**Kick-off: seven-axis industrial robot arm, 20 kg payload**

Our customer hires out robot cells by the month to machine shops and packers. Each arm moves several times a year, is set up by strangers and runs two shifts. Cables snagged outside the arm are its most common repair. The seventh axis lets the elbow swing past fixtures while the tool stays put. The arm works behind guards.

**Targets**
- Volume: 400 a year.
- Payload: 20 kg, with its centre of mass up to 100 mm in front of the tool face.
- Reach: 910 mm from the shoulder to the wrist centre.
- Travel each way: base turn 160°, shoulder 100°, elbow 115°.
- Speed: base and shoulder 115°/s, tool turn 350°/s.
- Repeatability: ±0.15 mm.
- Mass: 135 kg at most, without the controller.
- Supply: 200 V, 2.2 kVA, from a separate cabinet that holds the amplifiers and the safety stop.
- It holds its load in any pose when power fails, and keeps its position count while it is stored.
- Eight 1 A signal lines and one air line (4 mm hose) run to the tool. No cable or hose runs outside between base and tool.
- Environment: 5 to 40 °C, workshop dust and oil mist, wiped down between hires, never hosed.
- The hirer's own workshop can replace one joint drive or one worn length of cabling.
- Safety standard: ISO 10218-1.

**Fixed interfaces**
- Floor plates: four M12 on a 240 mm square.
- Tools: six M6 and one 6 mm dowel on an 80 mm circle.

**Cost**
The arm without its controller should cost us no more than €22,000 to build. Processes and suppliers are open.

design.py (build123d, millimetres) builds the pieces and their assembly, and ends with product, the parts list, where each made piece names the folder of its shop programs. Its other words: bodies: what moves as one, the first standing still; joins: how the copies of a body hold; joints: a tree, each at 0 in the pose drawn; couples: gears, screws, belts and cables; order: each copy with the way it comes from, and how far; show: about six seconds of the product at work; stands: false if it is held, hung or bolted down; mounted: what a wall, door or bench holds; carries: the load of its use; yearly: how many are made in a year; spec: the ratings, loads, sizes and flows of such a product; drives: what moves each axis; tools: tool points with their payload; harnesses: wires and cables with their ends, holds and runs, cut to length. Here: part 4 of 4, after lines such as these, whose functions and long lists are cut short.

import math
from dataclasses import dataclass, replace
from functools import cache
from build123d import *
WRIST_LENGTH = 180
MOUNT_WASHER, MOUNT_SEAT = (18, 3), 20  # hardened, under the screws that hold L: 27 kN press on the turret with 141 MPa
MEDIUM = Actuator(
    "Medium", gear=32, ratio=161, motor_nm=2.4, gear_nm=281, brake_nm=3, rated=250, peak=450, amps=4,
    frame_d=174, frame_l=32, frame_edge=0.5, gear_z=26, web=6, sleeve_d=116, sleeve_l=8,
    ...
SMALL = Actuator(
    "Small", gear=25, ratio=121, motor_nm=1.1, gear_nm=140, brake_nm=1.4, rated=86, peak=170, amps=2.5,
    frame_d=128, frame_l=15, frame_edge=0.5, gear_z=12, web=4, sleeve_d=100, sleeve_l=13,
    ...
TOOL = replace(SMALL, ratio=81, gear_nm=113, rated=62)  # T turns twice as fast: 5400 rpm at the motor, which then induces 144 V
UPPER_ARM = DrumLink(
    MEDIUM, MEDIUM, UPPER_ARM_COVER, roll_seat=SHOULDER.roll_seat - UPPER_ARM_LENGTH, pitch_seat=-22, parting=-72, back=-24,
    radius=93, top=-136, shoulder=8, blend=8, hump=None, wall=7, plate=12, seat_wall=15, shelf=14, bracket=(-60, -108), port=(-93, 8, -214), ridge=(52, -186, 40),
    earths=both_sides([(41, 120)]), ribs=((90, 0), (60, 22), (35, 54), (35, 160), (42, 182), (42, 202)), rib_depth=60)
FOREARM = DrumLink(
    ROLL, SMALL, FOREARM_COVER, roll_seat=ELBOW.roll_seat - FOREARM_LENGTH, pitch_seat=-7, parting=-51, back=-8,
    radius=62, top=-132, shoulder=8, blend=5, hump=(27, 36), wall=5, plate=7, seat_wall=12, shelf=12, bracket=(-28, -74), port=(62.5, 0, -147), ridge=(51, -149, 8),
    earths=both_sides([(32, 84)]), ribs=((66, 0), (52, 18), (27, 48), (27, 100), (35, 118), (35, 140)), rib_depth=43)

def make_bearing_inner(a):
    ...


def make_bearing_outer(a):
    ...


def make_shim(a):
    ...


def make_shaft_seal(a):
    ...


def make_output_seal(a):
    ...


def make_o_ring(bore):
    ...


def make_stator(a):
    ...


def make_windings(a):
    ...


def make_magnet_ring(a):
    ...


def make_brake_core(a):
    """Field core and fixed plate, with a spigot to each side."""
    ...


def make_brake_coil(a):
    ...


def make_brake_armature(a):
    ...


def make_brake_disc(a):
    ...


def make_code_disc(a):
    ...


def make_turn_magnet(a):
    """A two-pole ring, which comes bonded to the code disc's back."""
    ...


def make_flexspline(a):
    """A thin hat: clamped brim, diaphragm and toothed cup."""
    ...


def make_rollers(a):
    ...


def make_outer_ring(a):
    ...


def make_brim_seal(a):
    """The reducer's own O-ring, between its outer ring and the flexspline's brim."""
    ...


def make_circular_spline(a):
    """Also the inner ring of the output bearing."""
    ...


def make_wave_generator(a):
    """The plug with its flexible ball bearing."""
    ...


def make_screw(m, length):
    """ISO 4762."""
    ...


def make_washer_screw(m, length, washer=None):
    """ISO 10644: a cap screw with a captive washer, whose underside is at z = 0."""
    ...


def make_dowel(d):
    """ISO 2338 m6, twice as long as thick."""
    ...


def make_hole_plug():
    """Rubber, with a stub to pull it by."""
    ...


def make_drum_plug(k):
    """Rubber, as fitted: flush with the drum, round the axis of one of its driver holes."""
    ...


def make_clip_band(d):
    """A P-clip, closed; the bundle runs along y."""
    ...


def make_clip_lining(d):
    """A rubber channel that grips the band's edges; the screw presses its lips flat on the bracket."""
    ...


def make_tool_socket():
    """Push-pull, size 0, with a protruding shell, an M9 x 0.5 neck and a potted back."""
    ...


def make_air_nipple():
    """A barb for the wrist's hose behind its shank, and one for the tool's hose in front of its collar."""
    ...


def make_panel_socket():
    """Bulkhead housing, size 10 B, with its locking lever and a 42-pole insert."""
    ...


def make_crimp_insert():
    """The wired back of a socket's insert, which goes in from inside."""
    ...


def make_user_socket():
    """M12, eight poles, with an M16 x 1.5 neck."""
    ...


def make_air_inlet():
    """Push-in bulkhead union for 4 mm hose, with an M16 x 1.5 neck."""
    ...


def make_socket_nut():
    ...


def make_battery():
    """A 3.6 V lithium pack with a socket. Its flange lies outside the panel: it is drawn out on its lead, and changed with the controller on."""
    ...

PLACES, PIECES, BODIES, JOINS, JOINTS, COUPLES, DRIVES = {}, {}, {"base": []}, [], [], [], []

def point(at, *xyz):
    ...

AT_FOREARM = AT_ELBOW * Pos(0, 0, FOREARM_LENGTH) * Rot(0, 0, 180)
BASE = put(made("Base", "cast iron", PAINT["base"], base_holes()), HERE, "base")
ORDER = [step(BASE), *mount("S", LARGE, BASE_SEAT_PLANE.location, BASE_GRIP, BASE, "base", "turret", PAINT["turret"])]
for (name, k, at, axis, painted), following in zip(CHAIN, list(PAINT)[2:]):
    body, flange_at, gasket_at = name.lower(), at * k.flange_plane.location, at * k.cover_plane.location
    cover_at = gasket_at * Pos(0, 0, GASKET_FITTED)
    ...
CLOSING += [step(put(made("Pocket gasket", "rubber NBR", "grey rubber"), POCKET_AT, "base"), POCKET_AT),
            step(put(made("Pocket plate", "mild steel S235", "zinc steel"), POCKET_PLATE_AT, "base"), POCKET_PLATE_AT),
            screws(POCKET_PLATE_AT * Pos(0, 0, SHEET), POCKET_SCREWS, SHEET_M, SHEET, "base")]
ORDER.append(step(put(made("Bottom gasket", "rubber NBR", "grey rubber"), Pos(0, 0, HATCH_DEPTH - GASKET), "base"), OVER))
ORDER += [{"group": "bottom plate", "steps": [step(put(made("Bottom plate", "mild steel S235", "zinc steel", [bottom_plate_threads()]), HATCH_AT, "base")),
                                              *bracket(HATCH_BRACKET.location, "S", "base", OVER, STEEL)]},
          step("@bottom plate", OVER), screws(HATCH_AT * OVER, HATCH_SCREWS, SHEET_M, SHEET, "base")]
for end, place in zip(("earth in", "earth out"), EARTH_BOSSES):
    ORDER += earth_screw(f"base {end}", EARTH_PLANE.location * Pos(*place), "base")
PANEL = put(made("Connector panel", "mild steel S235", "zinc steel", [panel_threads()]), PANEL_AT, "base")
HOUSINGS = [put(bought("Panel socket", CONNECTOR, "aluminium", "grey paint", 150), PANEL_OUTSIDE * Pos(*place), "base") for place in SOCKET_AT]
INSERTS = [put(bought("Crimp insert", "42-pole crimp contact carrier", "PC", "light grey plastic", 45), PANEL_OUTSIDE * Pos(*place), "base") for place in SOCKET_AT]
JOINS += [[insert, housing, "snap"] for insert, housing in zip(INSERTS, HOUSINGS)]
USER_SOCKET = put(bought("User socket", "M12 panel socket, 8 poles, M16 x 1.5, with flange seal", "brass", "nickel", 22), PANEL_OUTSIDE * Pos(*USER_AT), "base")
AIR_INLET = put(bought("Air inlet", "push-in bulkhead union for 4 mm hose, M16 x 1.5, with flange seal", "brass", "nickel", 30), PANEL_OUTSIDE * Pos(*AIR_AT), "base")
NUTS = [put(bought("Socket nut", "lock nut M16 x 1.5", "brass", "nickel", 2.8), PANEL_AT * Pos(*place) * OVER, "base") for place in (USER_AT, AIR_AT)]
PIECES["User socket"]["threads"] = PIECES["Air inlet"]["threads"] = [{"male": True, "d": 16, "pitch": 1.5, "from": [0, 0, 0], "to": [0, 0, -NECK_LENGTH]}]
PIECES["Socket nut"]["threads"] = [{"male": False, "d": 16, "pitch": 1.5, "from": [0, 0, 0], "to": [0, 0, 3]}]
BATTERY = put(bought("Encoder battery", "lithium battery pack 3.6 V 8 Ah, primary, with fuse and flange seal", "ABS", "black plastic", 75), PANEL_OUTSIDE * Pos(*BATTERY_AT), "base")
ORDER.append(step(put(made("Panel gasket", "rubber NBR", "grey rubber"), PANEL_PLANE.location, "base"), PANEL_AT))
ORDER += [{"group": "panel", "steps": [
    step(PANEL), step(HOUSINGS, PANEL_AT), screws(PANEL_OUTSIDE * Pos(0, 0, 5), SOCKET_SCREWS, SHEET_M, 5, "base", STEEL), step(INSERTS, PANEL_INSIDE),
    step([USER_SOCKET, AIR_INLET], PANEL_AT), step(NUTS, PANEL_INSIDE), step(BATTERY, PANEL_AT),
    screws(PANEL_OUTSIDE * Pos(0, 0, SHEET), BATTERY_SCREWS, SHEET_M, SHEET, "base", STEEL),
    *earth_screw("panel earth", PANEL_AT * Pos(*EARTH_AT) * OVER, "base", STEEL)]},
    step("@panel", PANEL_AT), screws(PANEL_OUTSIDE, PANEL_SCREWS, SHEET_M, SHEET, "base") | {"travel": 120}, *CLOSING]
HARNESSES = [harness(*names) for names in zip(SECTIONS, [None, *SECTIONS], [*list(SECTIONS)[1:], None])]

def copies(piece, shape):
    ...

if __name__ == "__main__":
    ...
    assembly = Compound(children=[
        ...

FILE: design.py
        *copies("Medium flexspline", make_flexspline(MEDIUM)),  # Medium flexspline
        *copies("Medium wave generator", make_wave_generator(MEDIUM)),  # Medium wave generator
        *copies("Medium circular spline", make_circular_spline(MEDIUM)),  # Medium circular spline
        *copies("Medium brim seal", make_brim_seal(MEDIUM)),  # Medium brim seal
        *copies("Medium outer ring", make_outer_ring(MEDIUM)),  # Medium outer ring
        *copies("Medium rollers", make_rollers(MEDIUM)),  # Medium rollers
        *copies("Medium output seal", make_output_seal(MEDIUM)),  # Medium output seal
        *copies("Medium shaft seal", make_shaft_seal(MEDIUM)),  # Medium shaft seal
        *copies("Medium bearing outer ring", make_bearing_outer(MEDIUM)),  # Medium bearing outer ring
        *copies("Medium bearing inner ring", make_bearing_inner(MEDIUM)),  # Medium bearing inner ring
        *copies("Medium shim", make_shim(MEDIUM)),  # Medium shim
        *copies("Upper arm plug", make_drum_plug(UPPER_ARM)),  # Upper arm plug
        *copies("Hole plug", make_hole_plug()),  # Hole plug
        *copies("Small stator", make_stator(SMALL)),  # Small stator
        *copies("Small windings", make_windings(SMALL)),  # Small windings
        *copies("Small magnet ring", make_magnet_ring(SMALL)),  # Small magnet ring
        *copies("Small brake core", make_brake_core(SMALL)),  # Small brake core
        *copies("Small brake coil", make_brake_coil(SMALL)),  # Small brake coil
        *copies("Small brake armature", make_brake_armature(SMALL)),  # Small brake armature
        *copies("Small brake disc", make_brake_disc(SMALL)),  # Small brake disc
        *copies("Small code disc", make_code_disc(SMALL)),  # Small code disc
        *copies("Small turn magnet", make_turn_magnet(SMALL)),  # Small turn magnet
        *copies("Small flexspline", make_flexspline(SMALL)),  # Small flexspline
        *copies("Small wave generator", make_wave_generator(SMALL)),  # Small wave generator
        *copies("Small circular spline", make_circular_spline(SMALL)),  # Small circular spline
        *copies("Small brim seal", make_brim_seal(SMALL)),  # Small brim seal
        *copies("Small outer ring", make_outer_ring(SMALL)),  # Small outer ring
        *copies("Small rollers", make_rollers(SMALL)),  # Small rollers
        *copies("Small output seal", make_output_seal(SMALL)),  # Small output seal
        *copies("Small shaft seal", make_shaft_seal(SMALL)),  # Small shaft seal
        *copies("Small bearing outer ring", make_bearing_outer(SMALL)),  # Small bearing outer ring
        *copies("Small bearing inner ring", make_bearing_inner(SMALL)),  # Small bearing inner ring
        *copies("Small shim", make_shim(SMALL)),  # Small shim
        *copies("Forearm plug", make_drum_plug(FOREARM)),  # Forearm plug
        *copies("Tool flexspline", make_flexspline(TOOL)),  # Tool flexspline
        *copies("Tool wave generator", make_wave_generator(TOOL)),  # Tool wave generator
        *copies("Tool circular spline", make_circular_spline(TOOL)),  # Tool circular spline
        *copies("Tool brim seal", make_brim_seal(TOOL)),  # Tool brim seal
        *copies("Tool outer ring", make_outer_ring(SMALL)),  # Tool outer ring
        *copies("Tool rollers", make_rollers(TOOL)),  # Tool rollers
        *copies("Tool output seal", make_output_seal(TOOL)),  # Tool output seal
        *copies("Tool socket", make_tool_socket()),  # Tool socket
        *copies("Air nipple", make_air_nipple()),  # Air nipple
        *copies("Clip band 8", make_clip_band(8)),  # Clip band 8
        *copies("Clip lining 8", make_clip_lining(8)),  # Clip lining 8
        *copies("Clip band 10", make_clip_band(10)),  # Clip band 10
        *copies("Clip lining 10", make_clip_lining(10)),  # Clip lining 10
        *copies("Clip band 12", make_clip_band(12)),  # Clip band 12
        *copies("Clip lining 12", make_clip_lining(12)),  # Clip lining 12
        *copies("Clip band 14", make_clip_band(14)),  # Clip band 14
        *copies("Clip lining 14", make_clip_lining(14)),  # Clip lining 14
        *copies("Panel socket", make_panel_socket()),  # Panel socket
        *copies("Crimp insert", make_crimp_insert()),  # Crimp insert
        *copies("User socket", make_user_socket()),  # User socket
        *copies("Air inlet", make_air_inlet()),  # Air inlet
        *copies("Socket nut", make_socket_nut()),  # Socket nut
        *copies("Encoder battery", make_battery()),  # Encoder battery
        *copies("Dowel 3x6", make_dowel(3)),  # Dowel 3x6
        *copies("Dowel 4x8", make_dowel(4)),  # Dowel 4x8
        *copies("Dowel 6x12", make_dowel(6)),  # Dowel 6x12
        *copies("Dowel 8x16", make_dowel(8)),  # Dowel 8x16
        *copies("O-ring 19", make_o_ring(19)),  # O-ring 19
        *copies("O-ring 28", make_o_ring(28)),  # O-ring 28
        *copies("O-ring 38", make_o_ring(38)),  # O-ring 38
        *copies("O-ring 67", make_o_ring(67)),  # O-ring 67
        *copies("O-ring 85", make_o_ring(85)),  # O-ring 85
        *copies("O-ring 94", make_o_ring(94)),  # O-ring 94
        *copies("O-ring 118", make_o_ring(118)),  # O-ring 118
        *copies("O-ring 119", make_o_ring(119)),  # O-ring 119
        *copies("O-ring 163", make_o_ring(163)),  # O-ring 163
        *copies("Screw M2.5x14", make_screw(2.5, 14)),  # Screw M2.5x14
        *copies("Screw M3x8", make_screw(3, 8)),  # Screw M3x8
        *copies("Screw M3x10", make_screw(3, 10)),  # Screw M3x10
        *copies("Screw M3x14", make_screw(3, 14)),  # Screw M3x14
        *copies("Screw M3x16", make_screw(3, 16)),  # Screw M3x16
        *copies("Screw M3x20", make_screw(3, 20)),  # Screw M3x20
        *copies("Screw M3x25", make_screw(3, 25)),  # Screw M3x25
        *copies("Screw M4x6", make_screw(4, 6)),  # Screw M4x6
        *copies("Screw M4x8", make_screw(4, 8)),  # Screw M4x8
        *copies("Screw M4x10", make_screw(4, 10)),  # Screw M4x10
        *copies("Screw M4x12", make_screw(4, 12)),  # Screw M4x12
        *copies("Screw M4x14", make_screw(4, 14)),  # Screw M4x14
        *copies("Screw M4x16", make_screw(4, 16)),  # Screw M4x16
        *copies("Screw M5x10", make_screw(5, 10)),  # Screw M5x10
        *copies("Screw M5x12", make_screw(5, 12)),  # Screw M5x12
        *copies("Screw M5x30", make_screw(5, 30)),  # Screw M5x30
        *copies("Screw M6x45", make_screw(6, 45)),  # Screw M6x45
        *copies("Screw M8x16", make_screw(8, 16)),  # Screw M8x16
        *copies("Screw M8x50", make_screw(8, 50)),  # Screw M8x50
        *copies("Washer screw M5x6", make_washer_screw(5, 6)),  # Washer screw M5x6
        *copies("Washer screw M6x16", make_washer_screw(6, 16)),  # Washer screw M6x16
        *copies("Washer screw M6x20", make_washer_screw(6, 20)),  # Washer screw M6x20
        *copies("Washer screw M8x20", make_washer_screw(8, 20)),  # Washer screw M8x20
        *copies("Washer screw M8x25", make_washer_screw(8, 25)),  # Washer screw M8x25
        *copies("Washer screw M8x35", make_washer_screw(8, 35, MOUNT_WASHER)),  # Washer screw M8x35
        *copies("Washer screw M10x25", make_washer_screw(10, 25)),  # Washer screw M10x25
        *copies("Washer screw M10x50", make_washer_screw(10, 50)),  # Washer screw M10x50
    ])

product = {
    "name": "Seven-axis hollow-actuator robot arm, 20 kg",
    "yearly": 400,
    "pieces": PIECES,
    "bodies": BODIES,
    "joins": JOINS,
    "joints": JOINTS,
    "couples": COUPLES,
    "drives": DRIVES,
    "tools": [{"on": "Tool flange-1", "at": point(AT_FOREARM, 0, 0, WRIST_LENGTH), "payload_kg": 20}],
    "harnesses": HARNESSES,
    "order": ORDER,
    "show": [
        {"move": {"L": 85, "U": 75, "B": 30}, "seconds": 1.2},
        {"move": {"L": 144.5, "U": 50, "B": 70, "T": 90}, "seconds": 1.2},
        {"move": {"S": -40, "L": 125, "E": -60, "U": 55, "R": 50, "B": 80, "T": 0}, "seconds": 1.2},
        {"move": {"S": -100, "L": 149.5, "E": 0, "U": 55, "R": 0, "B": 70, "T": -120}, "seconds": 1.2},
        {"move": {"S": 0, "L": 0, "U": 0, "B": 0, "T": 0}, "seconds": 1.9}],
    "stands": False,
    "mounted": [BASE],
    "carries": [{"on": ["Tool flange-1"], "newtons": 200}],
    "spec": {"grams": 120000, "volts": 200, "watts": 2200, "mates": [[BASE, "holes 240"], ["Tool flange-1", "PCD 80"]]},
}
